**Background**

A start-up wants to put its first tomato-harvesting robots into growers' greenhouses. The robot is a trolley that runs between the crop rows on the heating pipes and carries an arm, which finds ripe fruit, grips it and picks it. Growers will use it daily, with staff working in the same rows.

**Goals**

- Pick single tomatoes 45 to 65 mm across, hanging 600 mm to either side of the track's middle and 0.7 to 1.3 m above the pipes. Picking takes a twist and a pull of up to 30 N.
- Carry 5 kg at the arm's tool face, all that is mounted there included, so that other tools can be tried.
- Travel at 1 m/s on the pipes.
- Work four hours on one charge.
- Let one person move it sideways to the next row, without lifting it.

**Constraints**

- Heating pipes: 51 mm across, 550 mm between centres, often wet. They end at a concrete path 1.8 m wide.
- Trolley body: at most 1,600 mm long and 900 mm wide. Whole robot: at most 250 kg.
- Tool face to ISO 9409-1-50-4-M6.
- It withstands a 300 N push by hand at the operator's end.
- It slows down near people. If the trolley touches someone, it stops before its body reaches them. Emergency stops are within reach at both ends.
- Humid air up to 35 °C, dripping water and leaf dust.
- The company must be able to repair and alter the whole motion system itself, with components from the open market.
- Five robots a year. This is a mid-priced machine: good components are welcome where they do the work, but special tooling must pay for itself within a few units.

The designer's answer:

**What the greenhouse asks of the machine**

Four load cases set the sizes: the arm stretched out with 5 kg, the same arm sideways on a 550 mm track, the trolley pulling away on wet pipe, and a person pushing at the rear. I plan for 215 kg.

**One wheel for pipe and path**

Separate rail rollers and floor wheels would mean eight wheels. Instead, each of four acetal wheels has a 130 mm roller for the pipe and a 200 mm rim outside it. The rim guides the trolley with 4.5 mm of play at the pipe and carries it on the concrete. A polyurethane tyre gives the roller grip.

For the next row, the trolley could turn and drive along the path. A body at the size limits needs a circle of 1.84 m, and the path has 1.8 m. This trolley, with a diagonal of 1.74 m, would just fit, but would need powered steering. Four bought lifting wheels, set crosswise, are simpler. They raise it by 16.5 mm, and 4 x 1.5 kN stands against a weight of 2.1 kN. Drawn up, they clear the pipes by about 11 mm.

**Traction and frame**

Accelerating 215 kg at 0.5 m/s² takes 108 N, and rolling at 3 % takes 63 N. At a 65 mm radius that is 11 N m. A 24 V, 400 W hollow-shaft gearmotor gives 20 N m rated and 40 peak at 150 rpm, which is 1.02 m/s. Batteries and arm sit forward, so the rear axle carries only about 40 % of the weight by estimate. With a friction of 0.5 its tyres hold 422 N, so they slip before the peak is reached.

The axles are 25 mm C45 bar in housed bearings. On the path, each front wheel brings 633 N, 140 mm outside the bearing: 89 N m, or about 71 MPa where a keyway weakens the bar. The notch about doubles that; C45 bears some 250 in rotating bending. The welded frame uses 40 x 80 x 3 tube. With half the robot's weight at the middle of one rail's 880 mm span, stress stays below 20 MPa.

**An arm that reaches round leaves**

A lifting column with a short arm covers the height, but cannot tilt the gripper past stems. Six axes can. A finished arm would save work, but the company could not alter or repair its joints. I therefore build the joints from bought frameless motors, strain wave reducers, brakes and bearings.

The links are 425 and 392 mm. The shoulder stands 598 mm above the pipes. The cup's rim is 267 mm from the J5 axis, so with the tool level and the rim at 600 mm, abreast of the arm's foot, J4 lies 379 mm from the shoulder for the lowest fruit and 669 mm for the highest. The links span 817 mm, and the elbow bends by 125° of its 165°.

**Torque, axis by axis**

Two joint sizes serve six axes.

- J1 carries no weight about its axis. The stretched arm's inertia is about 9 kg m² by estimate, so 125 N m gives 14 rad/s².
- J2: 5 kg, centred 50 mm ahead of the tool face and so 1.0 m out, is 49 N m, and the arm itself adds about 75 by estimate. That makes 124 against 125 rated (1.5 N m x 100 x 0.85, rounded down) and 200 peak.
- J3 needs about 50 N m by estimate, from the same module.
- J4: 5 kg at 184 mm is 9 N m, and the wrist adds about 3. The small module gives 14 rated and 36 peak.
- J5 carries less than J4. J6 only rolls the tool and twists the fruit.

Brakes of 2 and 0.4 N m on the rotors hold about 200 and 40 N m at the joints. At peak torque the eight M5 screws in a large reducer's outer ring carry about 520 N each (200 N m / 48 mm / 8), and the worst of the twelve M3 screws round a link socket takes about 640 N in bending (2 x 200 N m / 52 mm / 12). The crossed roller bearings' moment rating must still be checked against the supplier's data.

Sideways, the arm's 124 N m compares with 580 N m that keeps the trolley on its pipes (215 kg x 9.81 x 0.275 m).

**Holding a tomato**

Suction loses: a 25 mm cup, about the most that seals on a 45 mm fruit, pulls 25 N at half a bar, and picking takes 30. A silicone cup surrounds the fruit instead. A lead screw draws its floor back with 120 N, and four fingers fold inward. The bowl opens to 74 mm. The cup comes off by one set screw and its own stretch.

**Power, stops and cables**

Two 12 V, 100 Ah AGM batteries sit low between the rails. Lithium would save mass that the limit doesn't demand. An inverter feeds the control box with 230 V, so its arm supply also runs from a workshop socket; the price is a second conversion loss.

Range sensors that look straight ahead, one above each pipe, would miss a person between them. So a safety laser scanner at each end sweeps the whole row ahead, and within 2.8 m of a person the safety relay slows the trolley to 0.25 m/s and stops the arm. The arm sets that distance: its cup reaches 0.67 m past the scanner, a person walks 0.64 m in the 0.4 s that the stop takes by estimate, the trolley may drive 0.4 m in that time, and 1.1 m allows for an outstretched hand. Slowing on wet pipe takes only 0.39 m, while the person comes 0.9 m closer.

The scanners stand out 80 mm from the skirt, and the pendant's stop button 38. With foam bumpers 46 mm ahead of the skirt, which trip after 10, a person would touch the button first. Sleeves therefore carry the bumpers 126 mm ahead of the skirt at both ends, 46 past the scanners. On the pipes, braking on the rear tyres, which then carry about a third of the weight, takes 19 mm. That leaves 17 mm, or 70 ms, for the controls.

One harness passes through a guard tube in every hollow joint, so nothing chafes on the spinning rotor. Above the foot, only the short leads of tool and camera run outside.

**Making five a year**

Covers are 2 mm steel, laser-cut and folded, which needs no tools. The joint housings and elbow are sand-cast in A356: a large housing from solid would turn over four fifths of its block into chips. They need draft, fillets and stock at the machined seats. Tubes, flanges and shafts are turned. Joint caps are printed in PETG, the pendant and camera holder in PA12. Only the cup needs a rubber mould.

**Assembly and service**

The frame is welded first. Each axle is built on the bench and raised from below, so it also comes out downward with the covers on. Lifting wheels, batteries, pedestal, covers and console follow. Each joint's motor, reducer and electronics form one cartridge, which enters its housing from the output end. The arm is built from the foot outward, and the tool and the pendant come last. Batteries leave through two openings in the deck, and a drive board is reached under its cap.

**Check against the brief**

- Pipes and tool face: met, with 4.5 mm of play at the pipes and four M6 on a 50 mm circle.
- Size: met, 1,552 x 785 mm over bumpers, screws and pendant cable.
- Mass: 215 kg estimated; to be weighed.
- Speed: met, 1.02 m/s.
- Picking height and distance: met at both heights, on both sides.
- Fruit size: the 74 mm opening takes 65 mm. Closing on 45 mm, the 30 N pull and bruising are to be tested.
- 5 kg payload: to be tested. At full reach J2 needs about 124 of its 125 N m rated, which leaves no real margin in 35 °C air. The motor's heating must be worked out before release, and a stronger one fitted if it runs too hot.
- Four hours: half the 2.4 kWh allows 300 W on average; to be tested.
- Sideways move: about 63 N by the same 3 %; small wheels on rough concrete are to be tested.
- 300 N push: not shown yet. It loads the worst console screws with about 0.9 kN each, and clamp bars spread that over the feet; the bending of the 2 mm feet and the hold of the rivet nuts are still to be calculated.
- Slowing near people: to be tested. It needs about 1.3 m of warning, and the scanners give 2.8 across the whole row; how often hanging leaves set them off is part of the test.
- Stopping on contact: to be tested at both ends. Tripping and braking take 29 of the 46 mm between a bumper's face and the scanner behind it; the pendant's stop button lies 88 mm behind the face. If the driver's ramp fails, its torque goes only after 0.3 s, or 75 mm, so for the bumpers the relay must cut it at once. The grip of the bare acetal rims on the path has yet to be measured.
- Emergency stops at both ends: met on the console, at 0.92 m. The pendant's button hangs 0.42 m above the path, under the 0.6 m that ISO 13850 advises, so the front needs a higher one.
- Drips and dust: gaskets and filter grilles are fitted; to be tested. How hot console and control box get in 35 °C air is an open sum.
- Own repair and alteration: met, with joint components bought singly.
- Cost: not costed. Whether casting patterns and the cup's mould pay back within a few units waits for quotes.

The arm has no hard stops and no torque sensors. Software limits its turns, and collisions are sensed from motor current. Behind 100:1 reducers that is too coarse to protect staff in the same row, so the scanners also make the safety relay stop the arm, at the price of pauses in picking. The relay holds it still unless both pipe sensors see a pipe, since on the path someone pushes from the side. Whether the scanners see everyone within its reach has to be tested; close beside the tub they can't, since it blocks their view, so the flanks need scanners of their own.

design.py (build123d, millimetres) builds the pieces and their assembly, and ends with product, the parts list, where each made piece names the folder of its shop programs. Its other words: bodies: what moves as one, the first standing still; joins: how the copies of a body hold; joints: a tree, each at 0 in the pose drawn; couples: gears, screws, belts and cables; rolls: how it runs on the floor; cables: drawn only; order: each copy with the way it comes from, and how far; show: about six seconds of the product at work; along: threaded on before the wire is fixed; yearly: how many are made in a year; spec: the ratings, loads, sizes and flows of such a product; drives: what moves each axis; tools: tool points with their payload. Part 1 of 4:

FILE: design.py
"""Tomato harvesting robot: a pipe-rail trolley with a six-axis arm, a soft gripper and a stereo camera."""

import math
from collections import defaultdict, namedtuple
from functools import cache
from itertools import groupby
from types import SimpleNamespace

from build123d import *


# ---- Trolley
sheet = 2  # all covers are folded from one thickness, with an inner radius of the same size
edge_break = 0.3  # the cut edges of large metal blanks are brushed to this radius before folding and coating, and are drawn square
grommet_d = 16  # the holes that cables pass
rivet_nuts = {4: (6, 10, 2), 6: (9, 14, 3), 8: (11, 18, 4)}  # by thread: hole, length, wall that it grips
pipe_gauge = 550  # greenhouse heating pipes of 51
wheel_d, wheel_rim, roller_d, roller_width = 200, 40, 130, 65  # the roller runs on the pipe, the rim on the path
wheel_x, wheel_recess_d, wheel_recess = pipe_gauge / 2 - 35, 40, 26
tyre_t, tyre_width, tyre_stretch = 9, 62, 2  # on the rollers
axle_d, axle_seat_d, axle_z, axle_ys = 25, 22, wheel_d / 2, (210, 1090)
axle_half = wheel_x + roller_width + wheel_rim - wheel_recess
key_length, wheel_key, drive_key = 50, (6, 6, 3.5), (8, 7, 4)  # DIN 6885 A: width, height, depth in the shaft
block_height, block_bolts, block_base = 36.5, 105, 16  # pillow block UCP205
pad_length, pad_t = 150, 10
rail_w, rail_h, rail_wall, rail_corner, rail_x = 40, 80, 3, 6, 185
rail_z = axle_z + block_height + pad_t
frame_top = rail_z + rail_h
skirt_width, skirt_length, skirt_bottom, skirt_front_bottom = 760, 1300, 70, 152
skirt_top = frame_top + sheet
skirt_notch, skirt_tab, skirt_screw_x, skirt_screw_z = 72, 10, 120, 165
skirt_gap, skirt_hole, shim_side = 2, 11, 25  # round the welded frame; shims fill it
side_screw_y, side_screw_z = 96, 96
skirt_windows = ((600, 725, 408), (260, 110, 900))  # width, length, middle
entry_screws, entry_rows = (138, 40), (870, 940)  # the cable entry plate over the second window
entry_ways = {"mains": (-90, 0, 7), "motor": (62, 0, 8), "encoder": (76, 0, 5), "minus": (105, 0, 9), "left lifts": (-120, 1, 5), "rear left": (-90, 1, 4), "rear pipe": (-75, 1, 4),
              "computer": (-60, 1, 5), "pendant": (-45, 1, 5), "box": (-30, 1, 5), "rear bumper": (-15, 1, 4), "front bumper": (0, 1, 4), "earth": (15, 1, 2.5), "CAN": (30, 1, 4), "front pipe": (45, 1, 4),
              "front right": (88, 1, 4), "right lifts": (104, 1, 5), "plus": (120, 1, 9)}  # place, row, cable
beam_y, beam_t, beam_z, beam_tab, beam_screw_xs = 57, 4, 82, 52, (-225, -140, 140, 225)  # the long bumper screws go in beside the gearbox
bumper_z, bumper_height, bumper_front, bumper_corner, bumper_rail_t, bumper_rail_h = 88, 58, -126, 12, 10, 60  # its face stands 46 ahead of the scanner
bumper_switch_t, bumper_sleeve = 12, (20, 80)
scanner_x, scanner_z, scanner_size, scanner_body = 268, 165, (80, 80, 95), 55  # its round window stands on the body
scanner_screws, scanner_plug = (56, 26), (26, 22, 12)  # in its back; the plug's height, and its recess
pipe_sensor_size, pipe_sensor_z = (40, 36, 24), 110  # one at each end looks down on a pipe
gearbox_x, gearbox_side, gearbox_width, gearbox_bolts, motor_plate_t, sleeve_collar = 35, 100, 76, 70, 6, 14
torque_eye, torque_bush_d, torque_sleeve_d, torque_bush_length, torque_lug_t = (113, 25), 30, 16, 16, 10  # behind and above the axle
lift_x, lift_ys, lift_stroke, lift_case, lift_ram, lift_plate, lift_screws = 243, (380, 920), 55, (64, 76, 116), 32, (6, 120, 68), (50, 20)
cross_wheel_d, cross_wheel_w, cross_wheel_z = 63, 28, 70  # drawn up, it clears the pipes
post_side, post_wall, post_corner, post_cap_t, post_ys = 40, 3, 4.5, 8, (75, 740)
tub_width, tub_length, tub_front, tub_bottom, band_bottom, tub_top, band_lap = 700, 780, 18, 233, 405, 530, 3
tub_y = tub_front + tub_length / 2
tub_windows = ((640, 590, 0), (300, 100, 305))  # width, length, middle
tub_hole, band_hole = (-262, 312, 16), (167, 446, 8)  # place along the wall, height, diameter
plate_width, plate_height, plate_t, plate_z = 296, 58, 1, 458
deck_top, deck_gap = 464, 4
deck_way = (-300, 530, 60)  # place and diameter of the cable way
cord_grip_y, cord_grip_ways = 702, ((300, 5), (280, 5), (260, 4))  # height and cable of each way
deck_windows = ((410, 184, 212), (410, 226, 627))  # over the batteries: width, length, middle
hatch_size, hatch_y, hatch_screw_x = (460, 206), 210, 218
box_plate_outline = [(-226, 506, 20), (230, 506, 10), (230, 788, 10), (-305, 788, 10), (-305, 570, 10), (-226, 570, 10)]
box_plate_screws = ((hatch_screw_x, 640), (-290, 640))
arm_y = 405
pedestal_base, pedestal_side, pedestal_wall, pedestal_corner, pedestal_top, pedestal_top_t = (410, 160, 8), 100, 4, 8, 180, 15
battery_size, battery_ys, battery_z, battery_post_x, battery_post_y = (307, 169, 211), (212, 606), 130, 120, 50  # group 27
tray_width, tray_length, tray_lip, strap_width, tray_screw_y = 322, 178, 22, 30, 60
strap_pad_t, strap_pad_squeeze, strap_pad_drop = 5, 1.4, 70
console_width, console_front, console_back, console_seam = 400, 815, 980, 811
console_peak, console_nose, console_chin, console_throat = (813, 966), (1062, 883), (1062, 841), (982, 745)
console_screw_ys, console_foot, console_foot_end, clamp_bar_w, clamp_bar_t = (850, 935), 30, 20, 20, 8
panel_y, panel_z, panel_flange, panel_screw_y, panel_screw_zs = 835, (370, 850), 104, 920, (420, 821)
door_z, door_flange, door_screw_zs, console_play = (234, 744), 24, (300, 680), 0.3
box_width, box_depth, box_height, box_lip, box_at, box_turn = 332, 78, 260, 18, (-116, 687), -10  # 30 clear of the shoulder's sweep
box_screw_x, box_bumper_x, box_way_xs, box_bond = 129, 142, (22, 108), (155, 72)
box_vent_zs, box_grille, door_grille, box_earth, panel_earth = (66, 190), (54, 64, 8), (120, 100, 10), (-60, 28), (-25, 382)
terminal_size, terminal_x, terminal_top, terminal_pitch, terminal_rows = (28, 8), -75, 235, 15, (*range(10), 11, 12)
computer_at, computer_turn, computer_size = (-190, 450), 74, (140, 90, 40)
computer_board_z, computer_board_t = 8, 2
pendant_size, pendant_wall, pendant_back_t, pendant_at, pendant_lean = (48, 150, 20), 3, 7, (-317, 385), 6
pendant_stop_y, pendant_key_x, pendant_key_ys, pendant_face = 36, 9, (-27, -46), (36, 124, -6)
pendant_screws, pendant_magnet_ys, magnet_d, magnet_t = ((-15, -66), (15, -66), (-15, 59), (15, 59)), (31, 54), 20, 4

# ---- Arm
shoulder_height, upper_arm, forearm = 169.2, 425, 392
pose = SimpleNamespace(base=-43, shoulder=-13, elbow=92, wrist_1=-67, wrist_2=2, tool=8)
gap = 0.6  # between two links
spigot_play, press_fit, bearing_fit, glue_gap = 0.05, 0.03, 0.012, 0.06
diamond_d, diamond_shank_d, diamond_length, diamond_land, diamond_angle = 4, 3, 4.5, 1.2, 60  # head and shank are of one length
large = SimpleNamespace(  # J1 to J3
    name="Large", r=58, port_r=56.5, port_z=72, port_x=76.4, blend=7, seam_z=104, seam_angle=35, taper_z=62, cap_end=148, crown_r=42, crown_edge=7, hoof_z=82,
    wall=4.5, port_room_r=49, flange_z=20, flange_t=9, bearing_d=107, bearing_z=3, race_d=78, race_z=3, body_d=86, cup_d=62, wave_w=11,
    bolt=5, bolt_circle=96.5, bolts=8, bolt_length=20, out_bolt=6, out_circle=56, out_bolts=8, out_thread=11, pilot_d=30, race_pin=diamond_d,
    motor_z=48, motor_length=43, shaft_d=25, shaft_bore=19.5, collar_d=28, ball_d=37, ball_w=7, ball_split=28.8, clip_groove_d=38.5, stator_d=69, stack=22, winding=3.5, rotor_d=41,
    shield_t=8, tie=4, tie_circle=77.5, tie_length=60, brake_d=56, brake_length=15, brake_hub=9, spacer_r=32, spacer=20, post=20, board_d=80, tube_d=18, tube_wall=1.5, bush=10, hoof_screw=16,
    disc_d=34.5, track_r=13.48, plug_r=31, plug_height=5.2, phase_angle=225, lead=3, harness=5, dive=90,
)
small = SimpleNamespace(  # J4 to J6
    name="Small", r=39, port_r=37.5, port_z=60, port_x=50.7, blend=3, seam_z=66, seam_angle=45, taper_z=56, cap_end=107, crown_r=33, crown_edge=7, hoof_z=45,
    wall=3.8, port_room_r=33, flange_z=14, flange_t=7, bearing_d=70, bearing_z=2, race_d=49, race_z=0, body_d=54, cup_d=36, wave_w=7,
    bolt=3, bolt_circle=62, bolts=6, bolt_length=16, out_bolt=4, out_circle=38, out_bolts=6, out_thread=8, pilot_d=24, race_pin=diamond_shank_d,
    motor_z=32, motor_length=30, shaft_d=15, shaft_bore=11, collar_d=17.5, ball_d=24, ball_w=5, ball_split=17.9, clip_groove_d=25.2, stator_d=38, stack=14, winding=2.5, rotor_d=23,
    shield_t=6, tie=3, tie_circle=46, tie_length=45, brake_d=36, brake_length=10, brake_hub=6, spacer_r=22, spacer=15, post=12, board_d=53, tube_d=10, tube_wall=1, bush=8, hoof_screw=12,
    disc_d=30, track_r=11.24, plug_r=20.3, plug_height=9.8, phase_angle=240, lead=2, harness=4, dive=60,
)
bearing_lip, brake_flange, board_t, cap_wall, gasket_t, gasket_squeeze, cap_pad = 1.5, 3, 1.6, 2.5, 2, 0.65, 3.4
crown_bevel = 3.5  # rings the large cap's crown
preload_t, seal_washer_t, clip_t, clip_wall, clip_play, tube_lip = 0.8, 0.5, 1.2, 2.1, 0.1, 1.5
encoder_t, disc_t, disc_gap = 7, 1.5, 1.3  # the discs run 0.4 over their sensor chips
tie_angles, spacer_angles, lead_angle, release_angle, inlet_angle = (0, 120, 240), (60, 300, 180), 210, 90, 120
for j in (large, small):
    j.room_r = j.r - j.wall
    j.seat_r, j.slip_r = (j.ball_d - bearing_fit) / 2, (j.ball_d + bearing_fit) / 2
    j.shield_z = j.motor_z + j.motor_length
    j.clip_z = j.motor_z + j.ball_w
    j.bulkhead_z = j.clip_z + clip_t + bearing_lip
    j.stack_z = j.bulkhead_z + j.winding + 1
    j.brake_z = j.shield_z + j.shield_t
    j.board_z = j.brake_z + j.spacer
    j.post_z = j.board_z + board_t + j.post
    j.wave_z = j.motor_z - bearing_lip - 1 - j.wave_w
    j.shaft_end = j.board_z - disc_gap - disc_t
    j.encoder_z = j.board_z + board_t + disc_gap
    j.tube_end = j.encoder_z + encoder_t - tube_lip
socket_d, socket_depth, band_seat_d, band_seat, band_t, ring_screws, ring_screw_z = 104, 10, 110, 9, 3.3, 12, 4  # between large links
ring_seat_d, ring_seat, ring_d, port_wall, port_spot_d = 69, 3, 76, 5.5, 50  # between small links
foot_d, foot_neck_d, foot_rim, foot_cone_top, foot_bore, foot_bolt_circle, foot_pocket_d, foot_pocket_z = 173, 113, 8, 67, 92, 150, 17, 14
foot_height = shoulder_height - large.port_z
foot_plug_z, foot_plug_x, foot_plug_seat_d = 42, 62, 32
foot_dowel, foot_dowel_circle, foot_dowel_depth = 6, 130, 9
upper_tube_d, fore_tube_d, flare_d, flare_lip, flare_length = 84, 72, 111, 3, 17
upper_tube_bore, fore_tube_bore, flare_bore = 72, 64, 88
upper_tube_length = upper_arm - 2 * (large.port_x - socket_depth)
fore_tube_length = forearm - (large.port_x - socket_depth) - small.port_x - gap
plug_length, plug_pin_d, plug_pin_z, plug_screw_angles = 16, 4, 8, (-45, 45)  # pin and screws lie on the far side
elbow_bend, elbow_wall, cast_fillet = 62, 4.5, 2.2

# ---- Tool, measured from the gap of J6
flange_d, flange_length, flange_floor, flange_room_d, face_t, face_screw_circle, flange_socket_z = 77, 36.7, 5.5, 46, 10, 53, 16
iso_circle, face_d, iso_spigot, iso_pilot_d, iso_pilot_depth, iso_dowel = 50, 63, 6, 31.5, 6, 6  # ISO 9409-1-50-4-M6: spigot h8, recess and dowel hole H7
bracket_t, bracket_d, bracket_neck, bracket_collar, bracket_step_x, camera_height = 5, 78, 30, 5, 42, 61
camera_size, camera_lens_d, camera_lens_length, camera_lens_ys, camera_screws, camera_seam, holder_t = (30.5, 124.5, 17), 22, 9.5, (47, -16), 70, 5, 8
coupler_d, coupler_length, coupler_bore, coupler_depth, coupler_flat, contact_r, contact_d = 71, 13.6, 32, 11, 31, 25, 7
contact_t, wiring_d, wiring_r, coupler_socket_z = 2.5, 10, 24, 6
latch_t, latch_width, latch_tongue, latch_screws = 6, 34, 14, 24
root_length, root_neck_d, root_neck = 10.8, 27, 6.6
gripper_length, gripper_rear_d, gripper_front_d, gripper_collar, gripper_seam, gripper_floor = 84, 84, 94, 4, 72, 6
grip_flats, grip_flat_r, grip_flat_length, grip_flat_width, grip_flat_corner = 8, 45.4, 9, 16, 1.5
nose_d, nose_length, cover_d, cover_z, cover_floor, cover_recess_d = 85, 10, 79, 66.5, 9.5, 66
barb_d, barb_t, barb_ramp = 88, 1.5, 2.5  # keeps the cup on the nose
grip_motor_d, grip_motor_length, grip_motor_circle, spindle_d, spindle_length, guide_r = 43, 15, 18, 6, 49, 26
rod_d, rod_length, rod_head_d, rod_head_t, grip_in, grip_out = 16, 51.5, 60, 8, 22, 18
nut_d, nut_length, nut_flange = 12, 15, 3
nut_z = gripper_floor + grip_motor_length + 1 + grip_in
cup_d, cup_bore, bowl_d, cup_wall, cup_floor_t, cup_floor_d, cup_valley, cup_length = 102, 84, 80, 3, 5.5, 62, 36, 68
cup_floor = nut_z + nut_flange + rod_length + rod_head_t - gripper_length
finger_root, finger_tip, finger_t = 28, 19, 12
stud_d, stud_length, stud_neck_d, stud_neck = 10, 8.5, 7, 4.4
anchor_d, anchor_t, anchor_rise, anchor_boss_d, anchor_circle, anchor_hole = 48, 2, 1.5, 20, 34, 8  # the insert's disc in the cup's floor

# ---- Features
pitch_of = {3: 0.5, 4: 0.7, 5: 0.8, 6: 1, 8: 1.25, 10: 1.5, 12: 1.5, 20: 1.5}
clearance = {3: 3.4, 4: 4.5, 5: 5.5, 6: 6.6, 8: 9, 10: 11}
cap_head = {3: 5.5, 4: 7, 5: 8.5, 6: 10, 8: 13, 10: 16}
on_base = (Align.CENTER, Align.CENTER, Align.MIN)
up, down, right, left, back, front = (0, 0, 1), (0, 0, -1), (1, 0, 0), (-1, 0, 0), (0, 1, 0), (0, -1, 0)

# kind: "plain", "tapped" or "reamed" go through; "blind" is tapped and "dowel" reamed to the depth; "seat" is a counterbore
Bore = namedtuple("Bore", "at along d depth kind sink pitch", defaults=("plain", 0, 0))


def polar(r, angle, z=0):
    return (r * math.cos(math.radians(angle)), r * math.sin(math.radians(angle)), z)


def spaced(count):
    """Even angles that straddle the x axis."""
    return [(k + 0.5) * 360 / count for k in range(count)]


def bolt_circle(circle, angles, z, along, *size):
    return [Bore(polar(circle / 2, a, z), along, *size) for a in angles]


def radial(d, angles, z, *size):
    return [Bore(polar(d / 2, a, z), polar(-1, a), *size) for a in angles]


def moved(place, holes):
    return [h._replace(at=tuple((place * Pos(h.at)).position), along=tuple(way(place, h.along))) for h in holes]


def way(place, direction):
    return (place * Pos(direction)).position - place.position


def facing(at, x_dir, z_dir):
    return Plane(at, x_dir=x_dir, z_dir=z_dir).location


def mouth(hole, below=0):
    """Where a screw's head bears at this hole, its shank pointing in."""
    return Location(Plane(Vector(hole.at) + Vector(hole.along) * below, z_dir=-Vector(hole.along)))


def drilled_depth(hole):
    """To where the drill's full diameter goes."""
    return hole.depth + {"blind": 2.5 * (hole.pitch or pitch_of.get(hole.d, 0)), "dowel": 0.6}.get(hole.kind, 0)


def drill_size(hole):
    if hole.kind in ("tapped", "blind"):
        return round(hole.d - (hole.pitch or pitch_of[hole.d]) + 0.001, 1)
    return round(hole.d - 0.2, 1) if hole.kind in ("reamed", "dowel") else hole.d


def drill(holes):
    """Cuts the holes in the part that is being built."""
    hanging = (Align.CENTER, Align.CENTER, Align.MAX)
    for _, same in groupby(holes, key=lambda h: h[2:]):
        same = list(same)
        h, core = same[0], drill_size(same[0]) / 2
        lead = 0 if h.kind == "seat" else 0.2
        with Locations(*[mouth(k, -lead) for k in same]):
            Cylinder(h.d / 2, h.depth + lead, align=hanging, mode=Mode.SUBTRACT)
            if h.sink:
                Cone(h.d / 2 - lead, h.sink / 2 + lead, (h.sink - h.d) / 2 + 2 * lead, align=hanging, mode=Mode.SUBTRACT)
            if h.kind in ("blind", "dowel"):
                Cylinder(core, drilled_depth(h) + lead, align=hanging, mode=Mode.SUBTRACT)
                with Locations((0, 0, -drilled_depth(h) - lead)):
                    Cone(0.1, core, 0.6 * (core - 0.1), align=hanging, mode=Mode.SUBTRACT)


def outline(points, plane=Plane.XY):
    """A face through the points; a third number rounds that corner."""
    with BuildSketch(plane) as sketch:
        with BuildLine():
            Polyline(*[p[:2] for p in points], close=True)
        make_face()
        for x, y, radius in (p for p in points if len(p) == 3):
            fillet(sketch.vertices().sort_by_distance((x, y, 0))[0], radius)
    return sketch.sketch


def broken(points):
    """The points with each corner that is marked (r, z, "c", size) chamfered."""
    out = []
    for before, p, after in zip(points[-1:] + points[:-1], points, points[1:] + points[:1]):
        if len(p) == 4:
            out += [(Vector(p[:2]) + (Vector(q[:2]) - Vector(p[:2])).normalized() * p[3]) for q in (before, after)]
            out[-2:] = [(v.X, v.Y) for v in out[-2:]]
        else:
            out.append(p)
    return out


def edge(r, z, size=0.5):
    return (r, z, "c", size)


def turn(profile, mode=Mode.ADD):
    """Revolves a half section of (radius, z) about Z."""
    revolve(outline(broken(profile), Plane.XZ), Axis.Z, mode=mode)


def ring(outside, inside, z0, z1, size=0.3):
    return [edge(inside / 2, z0, size), edge(outside / 2, z0, size), edge(outside / 2, z1, size), edge(inside / 2, z1, size)]


def rounded_rectangle(width, height, radius, plane=Plane.XY):
    with BuildSketch(plane) as sketch:
        RectangleRounded(width, height, radius)
    return sketch.sketch


def cut_window(width, height, radius, plane, depth):
    extrude(rounded_rectangle(width, height, radius, plane), depth, both=True, mode=Mode.SUBTRACT)


def folded(line, plane, t=sheet):
    """The section of a folded strip: one face follows the line, the metal lies to its left."""
    points = [Vector(p) for p in line]
    runs = [(b - a).normalized() for a, b in zip(points, points[1:])]
    near, far = [], []
    for p, a, b in zip(points, runs[:1] + runs, runs + runs[-1:]):
        q = p + Vector(-a.Y - b.Y, a.X + b.X) * (t / (1 + a.dot(b)))
        bend = a.cross(b).Z
        radii = [(), ()] if abs(bend) < 1e-6 else [(2 * t,), (t,)] if bend > 0 else [(t,), (2 * t,)]
        near.append((p.X, p.Y, *radii[0]))
        far.append((q.X, q.Y, *radii[1]))
    return outline(near + far[::-1], plane)


def channel(width, height, plane, t=sheet):
    return folded([(-width / 2, height), (-width / 2, 0), (width / 2, 0), (width / 2, height)], plane, t)


def fold_tray(width, length, sides, ends):
    """A floor on z = 0 with four flanges folded up; the end flanges close the corners."""
    bend, relief = 2 * sheet, 2 * sheet + 1
    extrude(channel(width, sides, Plane.XZ), length / 2 - relief, both=True)
    extrude(channel(length, ends, Plane.YZ), width / 2 - relief, both=True)
    with Locations(*[(0, s * (length - sheet) / 2, bend + 2) for s in (-1, 1)]):
        Box(width, sheet, ends - bend - 2, align=on_base)
    with Locations(*[(s * (width - sheet) / 2, 0, bend + 2) for s in (-1, 1)]):
        Box(sheet, length - 2 * sheet - 1, sides - bend - 2, align=on_base)


def box_tube(width, height, wall, corner, length):
    """A length of hollow section along Z, from z = 0."""
    extrude(rounded_rectangle(width, height, corner), length)
    extrude(rounded_rectangle(width - 2 * wall, height - 2 * wall, max(corner - wall, 0.5)), length, mode=Mode.SUBTRACT)


def hexagon(across_flats, z):
    with BuildSketch(Plane.XY.offset(z)) as sketch:
        RegularPolygon(across_flats / 2, 6, major_radius=False)
    return sketch.sketch


# ---- Standard parts
@cache
def make_screw(name):
    """An ISO 4762 cap, ISO 7380 button, ISO 10642 countersunk, ISO 4026 set or tapping screw."""
    kind, size = name.split()
    d, length = (float(v) for v in size.lstrip("M").split("x"))
    r, tip = d / 2, min(0.12 * d, 0.6)
    key = {3: 2, 4: 2.5, 5: 3, 6: 4, 8: 5, 10: 6}.get(d, 2)
    if kind == "ISO4762":
        top, key = d, {3: 2.5, 4: 3, 5: 4, 6: 5, 8: 6, 10: 8}[d]
        head = [(r, 0), (cap_head[d] / 2, 0), edge(cap_head[d] / 2, top, d / 10)]
    elif kind == "ISO7380":
        top, rim = 0.55 * d, {3: 5.7, 4: 7.6, 5: 9.5, 6: 10.5, 8: 14}[d] / 2
        head = [(r, 0), (rim, 0), (rim, 0.15 * top), (0.72 * rim, 0.85 * top, 0.5 * d), (0.42 * rim, top)]
    elif kind == "TAPPING":
        top, tip = 2.4, 1.1
        head = [(r, 0), (2.75, 0), (2.75, 1.4), (1.8, top)]
    elif kind == "ISO10642":
        top, head = 0, [(r, -0.62 * d), (1.12 * d, 0)]
    else:
        top, key, head = 0, d / 2, [(r, 0)]
    with BuildPart() as screw:
        turn([(0, -length), edge(r, -length, tip), *head, (0, top)])
        extrude(hexagon(key, top), -0.4 * d, mode=Mode.SUBTRACT)
    return screw.part


@cache
def make_dowel(d, length):
    with BuildPart() as dowel:
        turn([(0, 0), edge(d / 2, 0, d / 10), edge(d / 2, length, d / 10), (0, length)])
    return dowel.part


def make_diamond_pin():
    """Head g6 and shank p6, both for holes H7. The head is relieved toward x, so that it clocks a piece which a pilot centres."""
    head, shank, land = (diamond_d - bearing_fit) / 2, (diamond_shank_d + bearing_fit) / 2, diamond_land / 2
    flank = land + head * math.tan(math.radians(diamond_angle / 2))
    with BuildPart() as pin:
        turn([(0, 0), (head, 0), edge(head, diamond_length), (0, diamond_length)])
        extrude(outline([(land, -head), (flank, 0), (land, head), (-land, head), (-flank, 0), (-land, -head)]), diamond_length, dir=up, mode=Mode.INTERSECT)
        turn([(0, -diamond_length), edge(shank, -diamond_length, 0.4), (shank, 0), (0, 0)])
    return pin.part


def make_ring(outside, inside, z0, z1, size=0.3):
    with BuildPart() as part:
        turn(ring(outside, inside, z0, z1, size))
    return part.part


@cache
def make_spacer(length):
    """M3 hexagon spacer, male below and female above."""
    with BuildPart() as spacer:
        extrude(hexagon(5, 0), length)
        turn([(0, -5), edge(1.5, -5, 0.3), (1.5, 0), (0, 0)])
        drill([Bore((0, 0, length), down, 3, 7.5)])
    return spacer.part


def make_nut(d, across_flats, height):
    with BuildPart() as nut:
        extrude(hexagon(across_flats, 0), height)
        drill([Bore((0, 0, height), down, d, height)])
    return nut.part


@cache
def make_rivet_nut(d):  # as set, its threaded end drawn up against the wall; head and bulge are left out
    outside, length, start = rivet_nuts[d]
    with BuildPart() as nut:
        turn([(d / 2 + 0.4, 0), (outside / 2, 0), edge(outside / 2, -length, 0.4), (d / 2, -length), (d / 2, -start), (d / 2 + 0.4, 0.4 - start)])
    return nut.part


def behind(holes, d, wall, play=0):
    """The holes for the rivet nuts that take the screws of these holes in a cover."""
    return [Bore(tuple(Vector(h.at) + Vector(h.along) * (h.depth + play)), h.along, rivet_nuts[d][0], wall) for h in holes]


def make_key(width, height):
    with BuildPart() as key:
        with BuildSketch():
            SlotOverall(key_length, width, rotation=90)
        extrude(amount=height)
    return key.part


def make_grommet(hole_d, bore, neck=2 * sheet):  # the lip behind the wall is left out
    r = hole_d / 2 + 0.2
    with BuildPart() as grommet:
        turn([(bore / 2, -neck), edge(r, -neck), (r, 0), (r + 2.5, 0), (r + 2.5, 2, 1.5), (bore / 2, 2)])
    return grommet.part


def make_seal_washer():
    with BuildPart() as washer:
        Cylinder(3.5, seal_washer_t, align=on_base)
        Cylinder(1.6, seal_washer_t, align=on_base, mode=Mode.SUBTRACT)
    return washer.part


def make_earth_stud():
    with BuildPart() as stud:
        turn([(0, 0), (2, 0), edge(2, 12), (0, 12)])
    return stud.part


def make_earth_lug():
    with BuildPart() as lug:
        with BuildSketch():
            Circle(4)
            Rectangle(15, 4, align=(Align.MIN, Align.CENTER))
            Circle(2.15, mode=Mode.SUBTRACT)
        extrude(amount=0.8)
        with Locations((11.5, 0, 0)):
            Box(7, 4, 4, align=on_base)
    return lug.part


def unit_holes(size):
    return [Bore((0, s * (size[1] / 2 + 7), 3), down, clearance[4], 3) for s in (-1, 1)]


def make_unit(size, fins=0):
    """A boxed electrical unit on a base with two ears."""
    width, length, height = size
    with BuildPart() as unit:
        extrude(rounded_rectangle(width, length + 28, 4), 3)
        extrude(rounded_rectangle(width - 1, length, 3), height)
        if fins:
            with Locations((0, 0, height)), GridLocations((width - 12) / fins, 1, fins, 1):
                Box(0.5 * (width - 12) / fins, length, 12, mode=Mode.SUBTRACT)
        drill(unit_holes(size))
    return unit.part


def make_grille(size):  # louvres that slope down and outward; the filter mat behind them is left out
    width, length, height = size
    with BuildPart() as grille:
        add(make_unit(size))
        with Locations(*[Pos(0, y, height / 2) * Rot(45, 0, 0) for y in range(16 - length // 2, length // 2 - 15, 8)]):
            Box(width - 16, 3, 3 * height, mode=Mode.SUBTRACT)
    return grille.part


def cut_vent(size, at):
    cut_window(size[0] - 14, size[1] - 14, 4, Plane(at), sheet)


# Where the sheet pieces are earthed: z stands off the masked face, x runs along the lug
earth_seats = {"Skirt": facing((157, 880, skirt_top), back, up), "Deck": facing((entry_ways["earth"][0], 770, deck_top - sheet), front, down),
               "Console body": facing((150, console_front + sheet, 300), up, back), "Console door": facing((150, console_back - sheet, 300), up, front)}


def stud_hole(name):
    return moved(earth_seats[name], [Bore((0, 0, 0), down, 4, sheet)])[0]


# ---- Frame: welded
rail_start = sheet + skirt_gap + rail_w
rail_length, cross_length = skirt_length - 2 * rail_start, 2 * rail_x + rail_w
rail_nut_ys = (*[y - k * tray_screw_y for y in battery_ys for k in (0, 1)], *console_screw_ys)
rail_nut_holes = [Bore((0, -rail_h / 2, y - rail_start), (0, 1, 0), rivet_nuts[6][0], rail_wall) for y in rail_nut_ys]
screw_tip_holes = [Bore((0, side * rail_h / 2, y + s * block_bolts / 2 - rail_start), (0, -side, 0), 12, rail_wall) for side, ys in ((-1, [arm_y]), (1, axle_ys)) for y in ys for s in (-1, 1)]  # behind the pads
lift_nut_holes = [[Bore((side * rail_w / 2, b * lift_screws[1], y + a * lift_screws[0] - rail_start), (-side, 0, 0), rivet_nuts[6][0], rail_wall) for y in lift_ys for a in (-1, 1) for b in (-1, 1)] for side in (-1, 1)]
rail_holes = rail_nut_holes + screw_tip_holes + lift_nut_holes[0] + lift_nut_holes[1]  # in both walls, so that the two rails are alike
cross_holes = [Bore((-rail_w / 2, skirt_screw_z - rail_z - rail_h / 2, cross_length / 2 + s * skirt_screw_x), (1, 0, 0), rivet_nuts[8][0], rail_wall) for s in (-1, 1)]


def make_frame_rail():
    with BuildPart() as rail:
        box_tube(rail_w, rail_h, rail_wall, rail_corner, rail_length)
        drill(rail_holes)
    return rail.part


def make_cross_tube():
    with BuildPart() as tube:
        box_tube(rail_w, rail_h, rail_wall, rail_corner, cross_length)
        drill(cross_holes)
    return tube.part


pad_holes = [Bore((0, s * block_bolts / 2, 0), up, 10, pad_t, "tapped") for s in (-1, 1)]


def make_bearing_pad():
    with BuildPart() as pad:
        extrude(rounded_rectangle(rail_w, pad_length, 3), pad_t)
        drill(pad_holes)
    return pad.part


post_length = band_bottom - sheet - post_cap_t - frame_top
post_cap_holes = [Bore((0, 0, post_cap_t), down, 8, post_cap_t, "tapped")]


def make_post():
    with BuildPart() as post:
        box_tube(post_side, post_side, post_wall, post_corner, post_length)
    return post.part


def make_post_cap():
    with BuildPart() as cap:
        extrude(rounded_rectangle(post_side, post_side, post_corner), post_cap_t)
        drill(post_cap_holes)
    return cap.part


beam_width, beam_height = skirt_width - 2 * (sheet + skirt_gap), rail_z - beam_z
beam_holes = [Bore((x, beam_t, bumper_rail_h / 2), (0, -1, 0), clearance[6], beam_t) for x in beam_screw_xs]
beam_nut_holes = [Bore((s * beam_width / 2, side_screw_y - beam_y, side_screw_z - beam_z), (-s, 0, 0), rivet_nuts[8][0], beam_t) for s in (-1, 1)]
pipe_sensor_at = facing((pipe_gauge / 2, beam_t, pipe_sensor_z - beam_z), up, back)
beam_taps = moved(pipe_sensor_at, [h._replace(at=(*h.at[:2], 0), d=4, depth=beam_t, kind="tapped") for h in unit_holes(pipe_sensor_size)])


def make_beam():
    with BuildPart() as beam:
        extrude(channel(beam_width, beam_tab, Plane.XY, beam_t), beam_height, dir=up)
        drill(beam_holes + beam_nut_holes + beam_taps)
    return beam.part


motor_plate_holes = [Bore((a * gearbox_bolts / 2, b * gearbox_bolts / 2, 0), up, clearance[8], motor_plate_t) for a in (-1, 1) for b in (-1, 1)]


def make_motor_plate():
    """The torque arm: the gearmotor rides on the axle, and a rubber bush takes only its torque to the frame."""
    half, (x, y) = gearbox_side / 2, torque_eye
    eye = half - y
    with BuildPart() as plate:
        extrude(outline([(-half, -half, 8), (half, -half, 20), (x + eye, y - eye, 20), (x + eye, half, 20), (-half, half, 8)]), motor_plate_t, dir=up)
        drill([Bore((0, 0, 0), up, 44, motor_plate_t), Bore((x, y, 0), up, torque_bush_d, motor_plate_t), *motor_plate_holes])
    return plate.part


torque_lug_taps = [Bore((*torque_eye, torque_lug_t), down, 10, torque_lug_t, "tapped")]


def make_torque_lug():
    (x, y), r, reach, low, high = torque_eye, 18, skirt_length - rail_start - axle_ys[1], rail_z + 10 - axle_z, frame_top - 10 - axle_z
    with BuildPart() as lug:
        extrude(outline([(x - r, y - r, 12), (x + r, y - r, 12), (x + r, low, 10), (reach, low), (reach, high), (x - r, high - 30, 25)]), torque_lug_t, dir=up)
        drill(torque_lug_taps)
    return lug.part


# ---- Arm pedestal
pedestal_length = deck_top - sheet - pedestal_top_t - frame_top - pad_t - pedestal_base[2]
pedestal_base_holes = [Bore((s * rail_x, k * block_bolts / 2, pedestal_base[2]), down, clearance[10], pedestal_base[2]) for s in (-1, 1) for k in (-1, 1)]
pedestal_taps = bolt_circle(foot_bolt_circle, spaced(4), pedestal_top_t, down, 8, pedestal_top_t, "tapped")
pedestal_dowel_holes = bolt_circle(foot_dowel_circle, (90, 270), pedestal_top_t, down, foot_dowel, pedestal_top_t, "reamed")


def make_pedestal_base():
    with BuildPart() as base:
        extrude(rounded_rectangle(*pedestal_base[:2], 8), pedestal_base[2])
        drill([Bore((0, 0, 0), up, 40, pedestal_base[2]), *pedestal_base_holes])
    return base.part


def make_pedestal_column():
    with BuildPart() as column:
        box_tube(pedestal_side, pedestal_side, pedestal_wall, pedestal_corner, pedestal_length)
    return column.part


def make_pedestal_top():
    with BuildPart() as top:
        extrude(rounded_rectangle(pedestal_top, pedestal_top, 20), pedestal_top_t)
        drill(pedestal_taps + pedestal_dowel_holes)
    return top.part


# ---- Running gear
seat_r = axle_seat_d / 2 - spigot_play / 2
axle_profile = [(0, -axle_half), edge(seat_r, -axle_half, 1), (seat_r, -wheel_x), (axle_d / 2, -wheel_x), (axle_d / 2, wheel_x), (seat_r, wheel_x), edge(seat_r, axle_half, 1), (0, axle_half)]
axle_holes = [Bore((0, 0, s * axle_half), (0, 0, -s), 10, 22, "blind") for s in (-1, 1)]
wheel_key_x = wheel_x + 40
keyways = [(z, d / 2 - key[2], key[0]) for z, d, key in ((-wheel_key_x, axle_seat_d, wheel_key), (gearbox_x + gearbox_width / 2, axle_d, drive_key), (wheel_key_x, axle_seat_d, wheel_key))]  # place, floor, width


def make_axle():
    with BuildPart() as axle:
        turn(axle_profile)
        drill(axle_holes)
        for z, floor, width in keyways:
            with BuildSketch(Plane((floor, 0, z), x_dir=up, z_dir=(1, 0, 0))):
                SlotOverall(key_length, width)
            extrude(amount=width, mode=Mode.SUBTRACT)
    return axle.part


wheel_width = roller_width + wheel_rim
wheel_keyway = axle_seat_d / 2 + 2.8
tyre_bore = roller_d - 2 * tyre_t
tyre_seat_r = (tyre_bore + tyre_stretch) / 2
wheel_profile = [edge(axle_seat_d / 2, 0, 1), edge(tyre_seat_r, 0, 1.5), (tyre_seat_r, roller_width, 1), (wheel_d / 2, roller_width, 6), (wheel_d / 2, wheel_width, 6),
                 edge(wheel_recess_d / 2, wheel_width, 1), (wheel_recess_d / 2, wheel_width - wheel_recess), (axle_seat_d / 2, wheel_width - wheel_recess)]


def make_wheel():
    with BuildPart() as wheel:
        turn(wheel_profile)
        Box(wheel_keyway, wheel_key[0], wheel_width, align=(Align.MIN, Align.CENTER, Align.MIN), mode=Mode.SUBTRACT)
    return wheel.part


def make_tyre():  # polyurethane, 92 Shore A, pressed on; it grips a wet pipe with a friction of 0.5
    with BuildPart() as tyre:
        Cylinder(roller_d / 2, tyre_width, align=on_base)
        Cylinder(tyre_bore / 2, tyre_width, align=on_base, mode=Mode.SUBTRACT)
    return tyre.part


block_holes = [Bore((block_height - block_base, s * block_bolts / 2, 0), (1, 0, 0), 13, block_base) for s in (-1, 1)]
insert_holes = [Bore((-17, 0, 15), (1, 0, 0), 6, 5, "tapped")]


def make_pillow_block():
    with BuildPart() as block:
        with Locations((block_height - block_base / 2, 0, 0)):
            Box(block_base, 140, 38)
        Cylinder(34, 22)
        with Locations((block_height / 2, 0, 0)):
            Box(block_height, 68, 22)
        turn([(0, -20), (17.1, -20), (17.1, -6.1), (21.1, -6.1), (21.1, 6.1), (17.1, 6.1), (17.1, 20), (0, 20)], Mode.SUBTRACT)
        drill(block_holes)
    return block.part


def make_bearing_insert():
    with BuildPart() as insert:
        turn([edge(axle_d / 2, -14), (17, -14), (17, -6), (21, -6), (21, 6), (17, 6), (17, 20), edge(axle_d / 2, 20)])
        drill(insert_holes)
    return insert.part


gearbox_taps = [Bore((*h.at[:2], 0), up, 8, 14, "blind") for h in motor_plate_holes]
drive_motor_d, drive_motor_length, drive_motor_rise = 80, 190, 20
sleeve_taps = [Bore((-20, 0, gearbox_width + sleeve_collar / 2), right, 6, 8, "tapped")]


def make_gearmotor():
    with BuildPart() as case:
        extrude(rounded_rectangle(gearbox_side, gearbox_side, 8), gearbox_width)
        with Locations(Plane((-gearbox_side / 2 + 10, drive_motor_rise, gearbox_width / 2 + 4), z_dir=(-1, 0, 0))):
            Cylinder(drive_motor_d / 2, drive_motor_length + 10, align=on_base)
        turn([(0, 0), (20.1, 0), (20.1, 19.9), (26.1, 19.9), (26.1, 56.1), (20.1, 56.1), (20.1, gearbox_width), (0, gearbox_width)], Mode.SUBTRACT)
        drill(gearbox_taps)
    return case.part


def make_gearmotor_sleeve():
    length = gearbox_width + sleeve_collar
    with BuildPart() as sleeve:
        turn([edge(axle_d / 2, 0), (20, 0), (20, 20), (26, 20), (26, 56), (20, 56), edge(20, length), edge(axle_d / 2, length)])
        Box(axle_d / 2 + 3.3, drive_key[0], length, align=(Align.MIN, Align.CENTER, Align.MIN), mode=Mode.SUBTRACT)
        drill(sleeve_taps)
    return sleeve.part


# ---- Cross wheels: let down on the path, they lift the trolley by 16 so that it can be pushed sideways to the next row. x points outward from the wheel's middle
lift_face, lift_middle, fork_top = rail_x + rail_w / 2 - lift_x, rail_z + rail_h / 2 - cross_wheel_z, cross_wheel_d / 2 + 5.5
lift_holes = [Bore((lift_face + lift_plate[0], a * lift_screws[0], lift_middle + b * lift_screws[1]), left, clearance[6], lift_plate[0]) for a in (-1, 1) for b in (-1, 1)]


def make_lift_case():
    with BuildPart() as case:
        extrude(rounded_rectangle(*lift_case[:2], 6, Plane.XY.offset(fork_top + 1)), lift_case[2])
        with Locations((lift_face + lift_plate[0] / 2, 0, lift_middle)):
            Box(*lift_plate)
        extrude(rounded_rectangle(lift_ram + 0.2, lift_ram + 0.2, 4, Plane.XY.offset(fork_top + 1)), lift_case[2] - 4, mode=Mode.SUBTRACT)
        drill(lift_holes)
    return case.part


def make_lift_ram():
    inner = cross_wheel_w + 0.4
    with BuildPart() as ram:
        extrude(outline([(-22, fork_top), (-12, -12, 8), (12, -12, 8), (22, fork_top)], Plane.XZ), inner / 2 + 5, both=True)
        Box(cross_wheel_d, inner, 2 * fork_top - 8, mode=Mode.SUBTRACT)
        Cylinder(6, inner, rotation=(90, 0, 0))
        extrude(rounded_rectangle(lift_ram, lift_ram, 4, Plane.XY.offset(fork_top)), lift_case[2] - 3.2)
    return ram.part


def make_cross_wheel():
    with BuildPart() as wheel:
        turn(ring(cross_wheel_d, 12.1, -cross_wheel_w / 2, cross_wheel_w / 2, 1.5))
    return wheel.part


# ---- Batteries
tray_drop, tray_reach = frame_top - battery_z + sheet, rail_x + 15
tray_holes = [Bore((s * rail_x, k * tray_screw_y, tray_drop + sheet), down, clearance[6], sheet) for s in (-1, 1) for k in (-1, 0)]
strap_half, strap_rise = battery_size[0] / 2 + strap_pad_t - strap_pad_squeeze, battery_z + battery_size[2] + strap_pad_t - strap_pad_squeeze - skirt_top
strap_holes = [Bore((s * rail_x, 0, sheet), down, clearance[6], sheet) for s in (-1, 1)]


def make_battery_tray():
    half = tray_width / 2
    with BuildPart() as tray:
        extrude(folded([(-tray_reach, tray_drop), (-half, tray_drop), (-half, 0), (half, 0), (half, tray_drop), (tray_reach, tray_drop)], Plane.XZ), tray_length / 2 - 5, both=True)
        extrude(channel(tray_length, tray_lip, Plane.YZ), half - 20, both=True)
        drill(tray_holes)
    return tray.part


def make_battery_strap():
    with BuildPart() as strap:
        extrude(folded([(-tray_reach, 0), (-strap_half, 0), (-strap_half, strap_rise), (strap_half, strap_rise), (strap_half, 0), (tray_reach, 0)], Plane.XZ), strap_width / 2, both=True)
        drill(strap_holes)
    return strap.part


def make_strap_pad():  # lines the strap, and takes up the battery's tolerance
    inner, low = strap_half - strap_pad_t, -strap_pad_drop
    side = [(inner, -strap_pad_t), (inner, low), (strap_half, low), (strap_half, 0, sheet)]
    with BuildPart() as pad:
        extrude(outline(side + [(-p[0], *p[1:]) for p in side[::-1]], Plane.XZ), strap_width / 2 - 1, both=True)
    return pad.part


def make_battery():
    with BuildPart() as battery:
        extrude(rounded_rectangle(*battery_size[:2], 6), battery_size[2])
        chamfer(battery.edges().group_by(Axis.Z)[-1], 2)
        with Locations(*[(s * battery_post_x, battery_post_y, battery_size[2]) for s in (-1, 1)]):
            Cylinder(9, 12, align=on_base)
    return battery.part


def make_post_cover():
    with BuildPart() as cover:
        turn([(8.8, 0), (14, 0), (14, 18, 4), (4.5, 18), (4.5, 12), (8.8, 12)])
    return cover.part


def make_post_fuse():
    with BuildPart() as fuse:
        extrude(rounded_rectangle(34, 56, 5, Plane((0, 12, 0))), 28)
        drill([Bore((0, 0, 0), up, 18, 12, "seat")])
    return fuse.part


# ---- Skirt, bumpers and tub. The skirt and the lower tub are folded with their flanges up and put on upside down
skirt_place = Pos(0, skirt_length / 2, skirt_top) * Rot(0, 180, 0)
ends = [Pos(), Pos(0, skirt_length) * Rot(0, 0, 180)]  # it drives both ways, so both ends have bumper and sensors
tub_place = Pos(0, tub_y, band_bottom) * Rot(0, 180, 0)
band_place = Pos(0, tub_y, band_bottom)
deck_place = Pos(0, tub_y, deck_top) * Rot(0, 180, 0)
skirt_screw_holes = [Bore((s * skirt_screw_x, y, skirt_screw_z), (0, e, 0), skirt_hole, sheet) for y, e in ((0, 1), (skirt_length, -1)) for s in (-1, 1)]
skirt_screw_holes += [Bore((s * skirt_width / 2, y, side_screw_z), (-s, 0, 0), skirt_hole, sheet) for y in (side_screw_y, skirt_length - side_screw_y) for s in (-1, 1)]
scanner_taps = [Bore((a * scanner_screws[0] / 2, 0, scanner_plug[0] + b * scanner_screws[1] / 2), front, 5, 9, "blind") for a in (-1, 1) for b in (-1, 1)]
scanner_holes = moved(Pos(scanner_x, sheet, scanner_z), [h._replace(d=clearance[5], depth=sheet, kind="plain") for h in scanner_taps])
scanner_holes.append(Bore((scanner_x, sheet, scanner_z + scanner_plug[0]), front, grommet_d, sheet))  # for its cable
entry_y = skirt_windows[1][2]
entry_holes = [Bore((a * entry_screws[0], entry_y + b * entry_screws[1], skirt_top + 3), down, clearance[4], 3) for a in (-1, 1) for b in (-1, 1)]
entry_nut_holes = behind(entry_holes, 4, sheet)
console_holes = [Bore((s * rail_x, y, skirt_top + sheet), down, clearance[6], 2 * sheet) for s in (-1, 1) for y in console_screw_ys]
tub_screw_holes = [Bore((s * rail_x, y, band_bottom + sheet), down, clearance[8], 2 * sheet) for s in (-1, 1) for y in post_ys]


def make_skirt():
    notch_height = skirt_front_bottom - skirt_bottom - skirt_tab
    with BuildPart() as skirt:
        fold_tray(skirt_width, skirt_length, skirt_top - skirt_bottom, skirt_top - skirt_front_bottom)
        for s in (-1, 1):
            cut_window(2 * skirt_notch, notch_height, 2, Plane((0, s * skirt_length / 2, skirt_top - skirt_front_bottom + notch_height / 2), x_dir=(0, 1, 0), z_dir=(1, 0, 0)), skirt_width)
        for width, length, y in skirt_windows:
            cut_window(width, length, 10, Plane((0, y - skirt_length / 2, 0)), sheet)
        drill(moved(skirt_place.inverse(), [*skirt_screw_holes, *[h for end in ends for h in moved(end, scanner_holes)], *console_holes, *entry_nut_holes, stud_hole("Skirt")]))
    return skirt.part


def make_shim():
    with BuildPart() as shim:
        extrude(rounded_rectangle(shim_side, shim_side, 2), skirt_gap)
        with BuildSketch():
            with Locations((shim_side / 2, 0)):
                SlotCenterToCenter(shim_side, clearance[8])
        extrude(amount=skirt_gap, mode=Mode.SUBTRACT)
    return shim.part


def make_entry_plate():
    width, length, _ = skirt_windows[1]
    with BuildPart() as plate:
        extrude(rounded_rectangle(width + 30, length + 16, 6, Plane((0, entry_y, skirt_top))), 3)
        extrude(rounded_rectangle(width + 2, length, 6, Plane((0, entry_y, skirt_top))), 15)
        drill(entry_holes + [Bore((x, entry_rows[row], skirt_top), up, d, 15) for x, row, d in entry_ways.values()])
    return plate.part


def make_tub_wall():
    x, z, d = tub_hole
    with BuildPart() as wall:
        fold_tray(tub_width - 2 * band_lap, tub_length - 2 * band_lap, band_bottom - tub_bottom, band_bottom - tub_bottom)
        for width, length, y in tub_windows:
            cut_window(width, length, 15, Plane((0, y, 0)), sheet)
        drill(moved(tub_place.inverse(), [*tub_screw_holes, Bore((x, tub_front + band_lap, z), (0, 1, 0), d, sheet)]))
    return wall.part


def make_tub_band():
    y, z, d = band_hole
    with BuildPart() as band:
        fold_tray(tub_width, tub_length, tub_top - band_bottom, tub_top - band_bottom)
        for width, length, y in tub_windows:
            cut_window(width, length, 15, Plane((0, y, 0)), sheet)
        drill(moved(band_place.inverse(), tub_screw_holes + [Bore((s * tub_width / 2, y, z), (-s, 0, 0), d, sheet) for s in (-1, 1)]))
    return band.part

def make_name_plate():
    with BuildPart() as plate:
        extrude(rounded_rectangle(plate_width, plate_height, 1), plate_t)
    return plate.part


bumper_y = beam_y - bumper_sleeve[1]  # the back of its rail
bumper_depth = bumper_y - bumper_rail_t - bumper_switch_t - bumper_front
bumper_section = [(0, 0), (bumper_depth, 0, bumper_corner / 2), (bumper_depth, bumper_height, bumper_corner), (0, bumper_height)]
bumper_rail_holes = [Bore((bumper_rail_t / 2, 0, skirt_width / 2 + x), (-1, 0, 0), 6, bumper_rail_t, "tapped") for x in beam_screw_xs]
bumper_way = Bore((bumper_rail_t / 2, bumper_z + bumper_height / 2 - beam_z - bumper_rail_h / 2, skirt_width / 2), (-1, 0, 0), 8, bumper_rail_t)
beam_holes.append(Bore((0, beam_t, bumper_z + bumper_height / 2 - beam_z), (0, -1, 0), grommet_d, beam_t))


def make_bumper():
    with BuildPart() as bumper:
        extrude(outline(bumper_section), skirt_width, dir=up)
    return bumper.part


def make_bumper_rail():
    with BuildPart() as rail:
        Box(bumper_rail_t, bumper_rail_h, skirt_width, align=on_base)
        drill([*bumper_rail_holes, bumper_way])
    return rail.part


def make_bumper_switch():
    with BuildPart() as switch:
        Box(bumper_switch_t, bumper_height, skirt_width, align=(Align.MAX, Align.MIN, Align.MIN))
        chamfer(switch.faces().sort_by(Axis.X)[-1].edges(), 1)
    return switch.part


def make_laser_scanner():
    """Its back lies on y = 0, against the skirt."""
    width, depth, height = scanner_size
    with BuildPart() as scanner:
        with Locations((0, -depth / 2, 0)):
            Box(width, depth, scanner_body, align=on_base)
            Cylinder(width / 2 - 4, height, align=on_base)
        drill([*scanner_taps, Bore((0, 0, scanner_plug[0]), front, scanner_plug[1], scanner_plug[2], "seat")])
    return scanner.part


# ---- Control box and vision computer, on the deck
box_place = Pos(*box_at, deck_top + sheet) * Rot(0, 0, box_turn)
computer_place = Pos(*computer_at, deck_top) * Rot(0, 0, computer_turn)
box_inner, box_roof = box_width - 2 * sheet - 1, box_height - sheet - 0.5
box_foot_holes = [Bore((s * (box_screw_x + 20), y, -sheet), up, clearance[4], sheet) for s in (-1, 1) for y in (20, box_depth - 20)]
box_cover_holes = [Bore((k * box_screw_x, 0, z), (0, 1, 0), clearance[4], sheet) for z in (11, box_roof - 11) for k in (-1, 0, 1)]
box_bond_hole = Bore((box_bond[0], 0, box_bond[1]), back, clearance[4], sheet)  # its screw earths the cover
box_grille_seats = [facing((box_width / 2, box_depth / 2, z), back, right) for z in box_vent_zs]  # air in below and out above
box_grille_holes = [h for at in box_grille_seats for h in moved(at, unit_holes(box_grille))]
box_wall = Plane((0, box_depth - sheet, 0), x_dir=(1, 0, 0), z_dir=(0, -1, 0)).location
box_units = {"Signal module": ((188, 50, box_depth - 2 * sheet - 4), Pos(terminal_x, 147) * Rot(0, 0, 90)), "Arm supply": ((86, 160, 64), Pos(box_way_xs[0], 130)), "Arm controller": ((70, 150, 50), Pos(box_way_xs[1], 130))}
box_nut_holes = behind([*box_foot_holes, *box_cover_holes, *[h for size, at in box_units.values() for h in moved(box_wall * at, unit_holes(size))]], 4, sheet)
box_stud_hole = moved(box_wall, [Bore((*box_earth, 0), down, 4, sheet)])[0]
box_ways = [Bore((x, box_depth - 34, -sheet), up, d + 0.4, 2 * sheet) for x, d in zip(box_way_xs, (16, 12))]
box_side_ways = [Bore((box_width / 2, box_depth - 30, 128), left, grommet_d, sheet), *[Bore((-box_width / 2, 30, z), right, grommet_d, sheet) for z in (170, 105)]]
terminal_zs = [terminal_top - row * terminal_pitch for row in terminal_rows]
hatch_holes = [Bore((s * hatch_screw_x, hatch_y, deck_top + sheet), down, clearance[4], sheet) for s in (-1, 1)]
box_plate_holes = [Bore((*at, deck_top + sheet), down, clearance[4], sheet) for at in box_plate_screws]
deck_nut_holes = behind([*moved(computer_place, unit_holes(computer_size[1::-1])), *hatch_holes, *box_plate_holes], 4, sheet)
deck_way_hole = Bore((*deck_way[:2], deck_top), down, deck_way[2], sheet)


def make_deck():
    foot_holes = moved(Pos(0, arm_y), bolt_circle(foot_bolt_circle, spaced(4), deck_top, down, clearance[8], sheet) + bolt_circle(foot_dowel_circle, (90, 270), deck_top, down, foot_dowel + 2, sheet))
    head_room = [h._replace(along=down, d=12) for h in moved(box_place, box_foot_holes[:2])]
    height = deck_top - band_bottom - sheet
    with BuildPart() as deck:
        fold_tray(tub_width - 2 * (sheet + deck_gap), tub_length - 2 * (sheet + deck_gap), height, height)
        for width, length, y in deck_windows:
            cut_window(width, length, 10, Plane((0, y - tub_y, 0)), sheet)
        drill(moved(deck_place.inverse(), [*foot_holes, deck_way_hole, *head_room, *deck_nut_holes, stud_hole("Deck")]))
    return deck.part


def make_hatch():  # over the front battery
    with BuildPart() as hatch:
        extrude(rounded_rectangle(*hatch_size, 10, Plane((0, hatch_y, deck_top))), sheet)
        drill(hatch_holes)
    return hatch.part


def make_box_plate():  # over the rear battery; it lifts aside with the control box on it
    with BuildPart() as plate:
        extrude(outline(box_plate_outline, Plane.XY.offset(deck_top)), sheet, dir=up)
        drill(box_plate_holes + moved(box_place, box_foot_holes + box_ways))
    return plate.part


def make_box_body():
    with BuildPart() as body:
        line = [(sheet, box_lip), (sheet, 0), (box_depth, 0), (box_depth, box_roof), (sheet, box_roof), (sheet, box_roof - box_lip)]
        extrude(folded(line, Plane.YZ), box_inner / 2 - 1.5, both=True)
        drill([*box_nut_holes, *box_ways, box_stud_hole])
    return body.part


def make_box_cover():
    """Its roof laps over its sides and over the body; the seams and the corner reliefs are run with sealant."""
    bend, relief = 2 * sheet, 2 * sheet + 1
    with BuildPart() as cover:
        extrude(channel(box_width, box_depth, Plane.XY), box_height - relief, dir=up)
        extrude(folded([(box_depth + 3, box_height), (0, box_height), (0, box_height - 20)], Plane.YZ), box_width / 2 - relief, both=True)
        with Locations((0, bend + 2, box_height)):
            Box(box_width, box_depth + 1 - bend, sheet, align=(Align.CENTER, Align.MIN, Align.MAX))
        with Locations(*[(s * (box_width - sheet) / 2, bend + 2, 0) for s in (-1, 1)]):
            Box(sheet, box_depth - bend - 2, box_roof, align=(Align.CENTER, Align.MIN, Align.MIN))
        with BuildSketch(Plane.XZ):
            with Locations(*[(terminal_x, z) for z in terminal_zs]):
                Rectangle(terminal_size[0] + 1, terminal_size[1] + 1)
        extrude(amount=-sheet, mode=Mode.SUBTRACT)
        for at in box_grille_seats:
            cut_vent(box_grille, at)
        drill([*box_cover_holes, box_bond_hole, *box_side_ways, *behind(box_grille_holes, 4, sheet)])
    return cover.part


def make_terminal_block():
    with BuildPart() as block:
        Box(*terminal_size, 12, align=on_base)
        with Locations((0, 0, 12)), GridLocations(3.81, 1, 6, 1):
            Box(2.6, 3.4, 8, mode=Mode.SUBTRACT)
    return block.part


def make_box_bumper():
    with BuildPart() as bumper:
        Cone(8.4, 10, 6, align=(Align.CENTER, Align.CENTER, Align.MAX))
    return bumper.part


def make_computer_board():
    top = computer_board_z + computer_board_t
    with BuildPart() as board:
        extrude(rounded_rectangle(computer_size[1] - 6, computer_size[0] - 6, 3, Plane.XY.offset(computer_board_z)), computer_board_t)
        with GridLocations(computer_size[1] - 14, computer_size[0] - 14, 2, 2):
            Cylinder(2.5, computer_board_z, align=on_base)
        with Locations((-36, 0, top)), GridLocations(1, 22, 1, 5):
            Box(8, 16, 9, align=on_base)
        with Locations((0, -61, top)), GridLocations(20, 1, 3, 1):
            Box(14, 10, 12, align=on_base)
    return board.part


def make_computer_sink():
    with BuildPart() as sink:
        Box(40, 34, 28, align=on_base)
        with Locations((0, 0, 28)), GridLocations(1, 4, 1, 7):
            Box(40, 2, 36, mode=Mode.SUBTRACT)
    return sink.part


def make_computer_ports():
    with BuildPart() as ports:
        Box(20, 18, 26, align=on_base)
        with Locations((-10, 0, 8), (-10, 0, 18)):
            Box(20, 13, 6, mode=Mode.SUBTRACT)
    return ports.part


def make_cord_grip():  # on the rear left post
    face, middle = post_ys[1] - post_side / 2, cord_grip_ways[1][0]
    with BuildPart() as grip:
        with Locations((-rail_x, face, middle)):
            Box(post_side - 10, face - cord_grip_y + 7, 60, align=(Align.CENTER, Align.MAX, Align.CENTER))
        drill([Bore((-rail_x - post_side / 2, cord_grip_y, z), (1, 0, 0), d, post_side) for z, d in cord_grip_ways])
    return grip.part


def make_cable_ring():
    with BuildPart() as clip:
        Box(20, 20, 3, align=on_base)
        with Locations(Plane((0, 0, 16), z_dir=(0, 1, 0))):
            Torus(13, 2.5)
    return clip.part


# ---- Console
hood_line = [console_throat, console_chin, console_nose, console_peak, (console_peak[0], console_seam)]
hood_slope = math.degrees(math.atan2(console_peak[1] - console_nose[1], console_nose[0] - console_peak[0]))
hood_face = Pos(0, *console_peak) * Rot(-hood_slope, 0, 0)
hood_holes = [Bore((x, 130, 0), down, 16.5, sheet) for x in (-80, 80, 0, 150)]
console_inner = console_width - 2 * (sheet + console_play)
panel_screw_holes = [Bore((s * console_width / 2, panel_screw_y, z), (-s, 0, 0), clearance[8], sheet) for s in (-1, 1) for z in panel_screw_zs]
door_screw_holes = [Bore((s * console_width / 2, console_back - 14, z), (-s, 0, 0), clearance[4], sheet) for s in (-1, 1) for z in door_screw_zs]
panel_t = 4
panel_wall = Plane((0, panel_y + panel_t, 0), x_dir=(-1, 0, 0), z_dir=(0, 1, 0)).location
panel_units = {"Inverter": ((160, 280, 85), 8, 90, 540), "Traction driver": ((110, 140, 45), 6, -100, 470), "Converter": ((70, 90, 35), 4, 120, 770), "Safety relay": ((45, 80, 80), 0, 20, 770),
               "Contactor": ((55, 60, 60), 0, -60, 640), "Main fuse": ((30, 60, 30), 0, -140, 640), "Battery guard": ((40, 50, 30), 0, -95, 795)}  # size, fins, place
panel_taps = [h._replace(at=(*h.at[:2], 0), d=4, depth=panel_t, kind="tapped") for size, _, x, z in panel_units.values() for h in moved(Pos(x, z), unit_holes(size))]
panel_stud_hole = Bore((*panel_earth, 0), down, 4, panel_t)
panel_nut_holes, door_nut_holes = behind(panel_screw_holes, 8, panel_t, console_play), behind(door_screw_holes, 4, sheet, console_play)
door_grille_seats = [facing((0, console_back, z), left, back) for z in (door_z[0] + 90, door_z[1] - 90)]
door_grille_holes = [h for at in door_grille_seats for h in moved(at, unit_holes(door_grille))]
door_nut_holes += behind(door_grille_holes, 4, sheet)
console_foot_y, console_foot_length = sum(console_screw_ys) / 2, console_screw_ys[1] - console_screw_ys[0] + 2 * console_foot_end
clamp_bar_holes = [Bore((0, y - console_foot_y, clamp_bar_t), down, clearance[6], clamp_bar_t) for y in console_screw_ys]


def make_console_body():
    half, shoulder = console_width / 2, console_peak[1] - 8
    with BuildPart() as body:
        extrude(channel(console_width, console_nose[0] - console_front, Plane((0, console_front, skirt_top + 2 * sheet))), shoulder - skirt_top - 2 * sheet, dir=up)
        side = [(console_front - 1, skirt_top), (console_back, skirt_top), (console_back, console_throat[1] + 1), (console_chin[0] - sheet, console_chin[1] + 1.2, 6),
                (console_nose[0] - sheet, console_nose[1] - 1.7, 6), (console_front + 15, shoulder), (console_front - 1, shoulder)]
        extrude(outline(side, Plane.YZ), half, both=True, mode=Mode.INTERSECT)
        feet, reach = Plane.XZ.offset(-console_foot_y), console_foot_length / 2
        extrude(folded([(half - console_foot, skirt_top), (half, skirt_top), (half, skirt_top + 20)], feet), reach, both=True)
        extrude(folded([(-half, skirt_top + 20), (-half, skirt_top), (console_foot - half, skirt_top)], feet), reach, both=True)
        drill([*console_holes, *panel_screw_holes, *door_screw_holes, stud_hole("Console body")])
    return body.part


def make_clamp_bar():  # holds a foot of the console down close to its bend
    with BuildPart() as bar:
        extrude(rounded_rectangle(clamp_bar_w, console_foot_length - 2, 3), clamp_bar_t)
        drill(clamp_bar_holes)
    return bar.part


def make_console_hood():
    with BuildPart() as hood:
        extrude(folded(hood_line, Plane.YZ), console_width / 2, both=True)
        drill(moved(hood_face, hood_holes))
    return hood.part


def make_console_panel():
    with BuildPart() as panel:
        extrude(channel(console_inner, panel_flange, Plane((0, panel_y, panel_z[0])), panel_t), panel_z[1] - panel_z[0], dir=up)
        drill(panel_nut_holes + moved(panel_wall, [*panel_taps, panel_stud_hole]))
    return panel.part


def make_console_door():
    with BuildPart() as door:
        extrude(channel(console_inner, door_flange, Plane((0, console_back, door_z[0]), x_dir=(-1, 0, 0), z_dir=up)), door_z[1] - door_z[0], dir=up)
        for at in door_grille_seats:
            cut_vent(door_grille, at)
        drill([*door_nut_holes, stud_hole("Console door")])
    return door.part
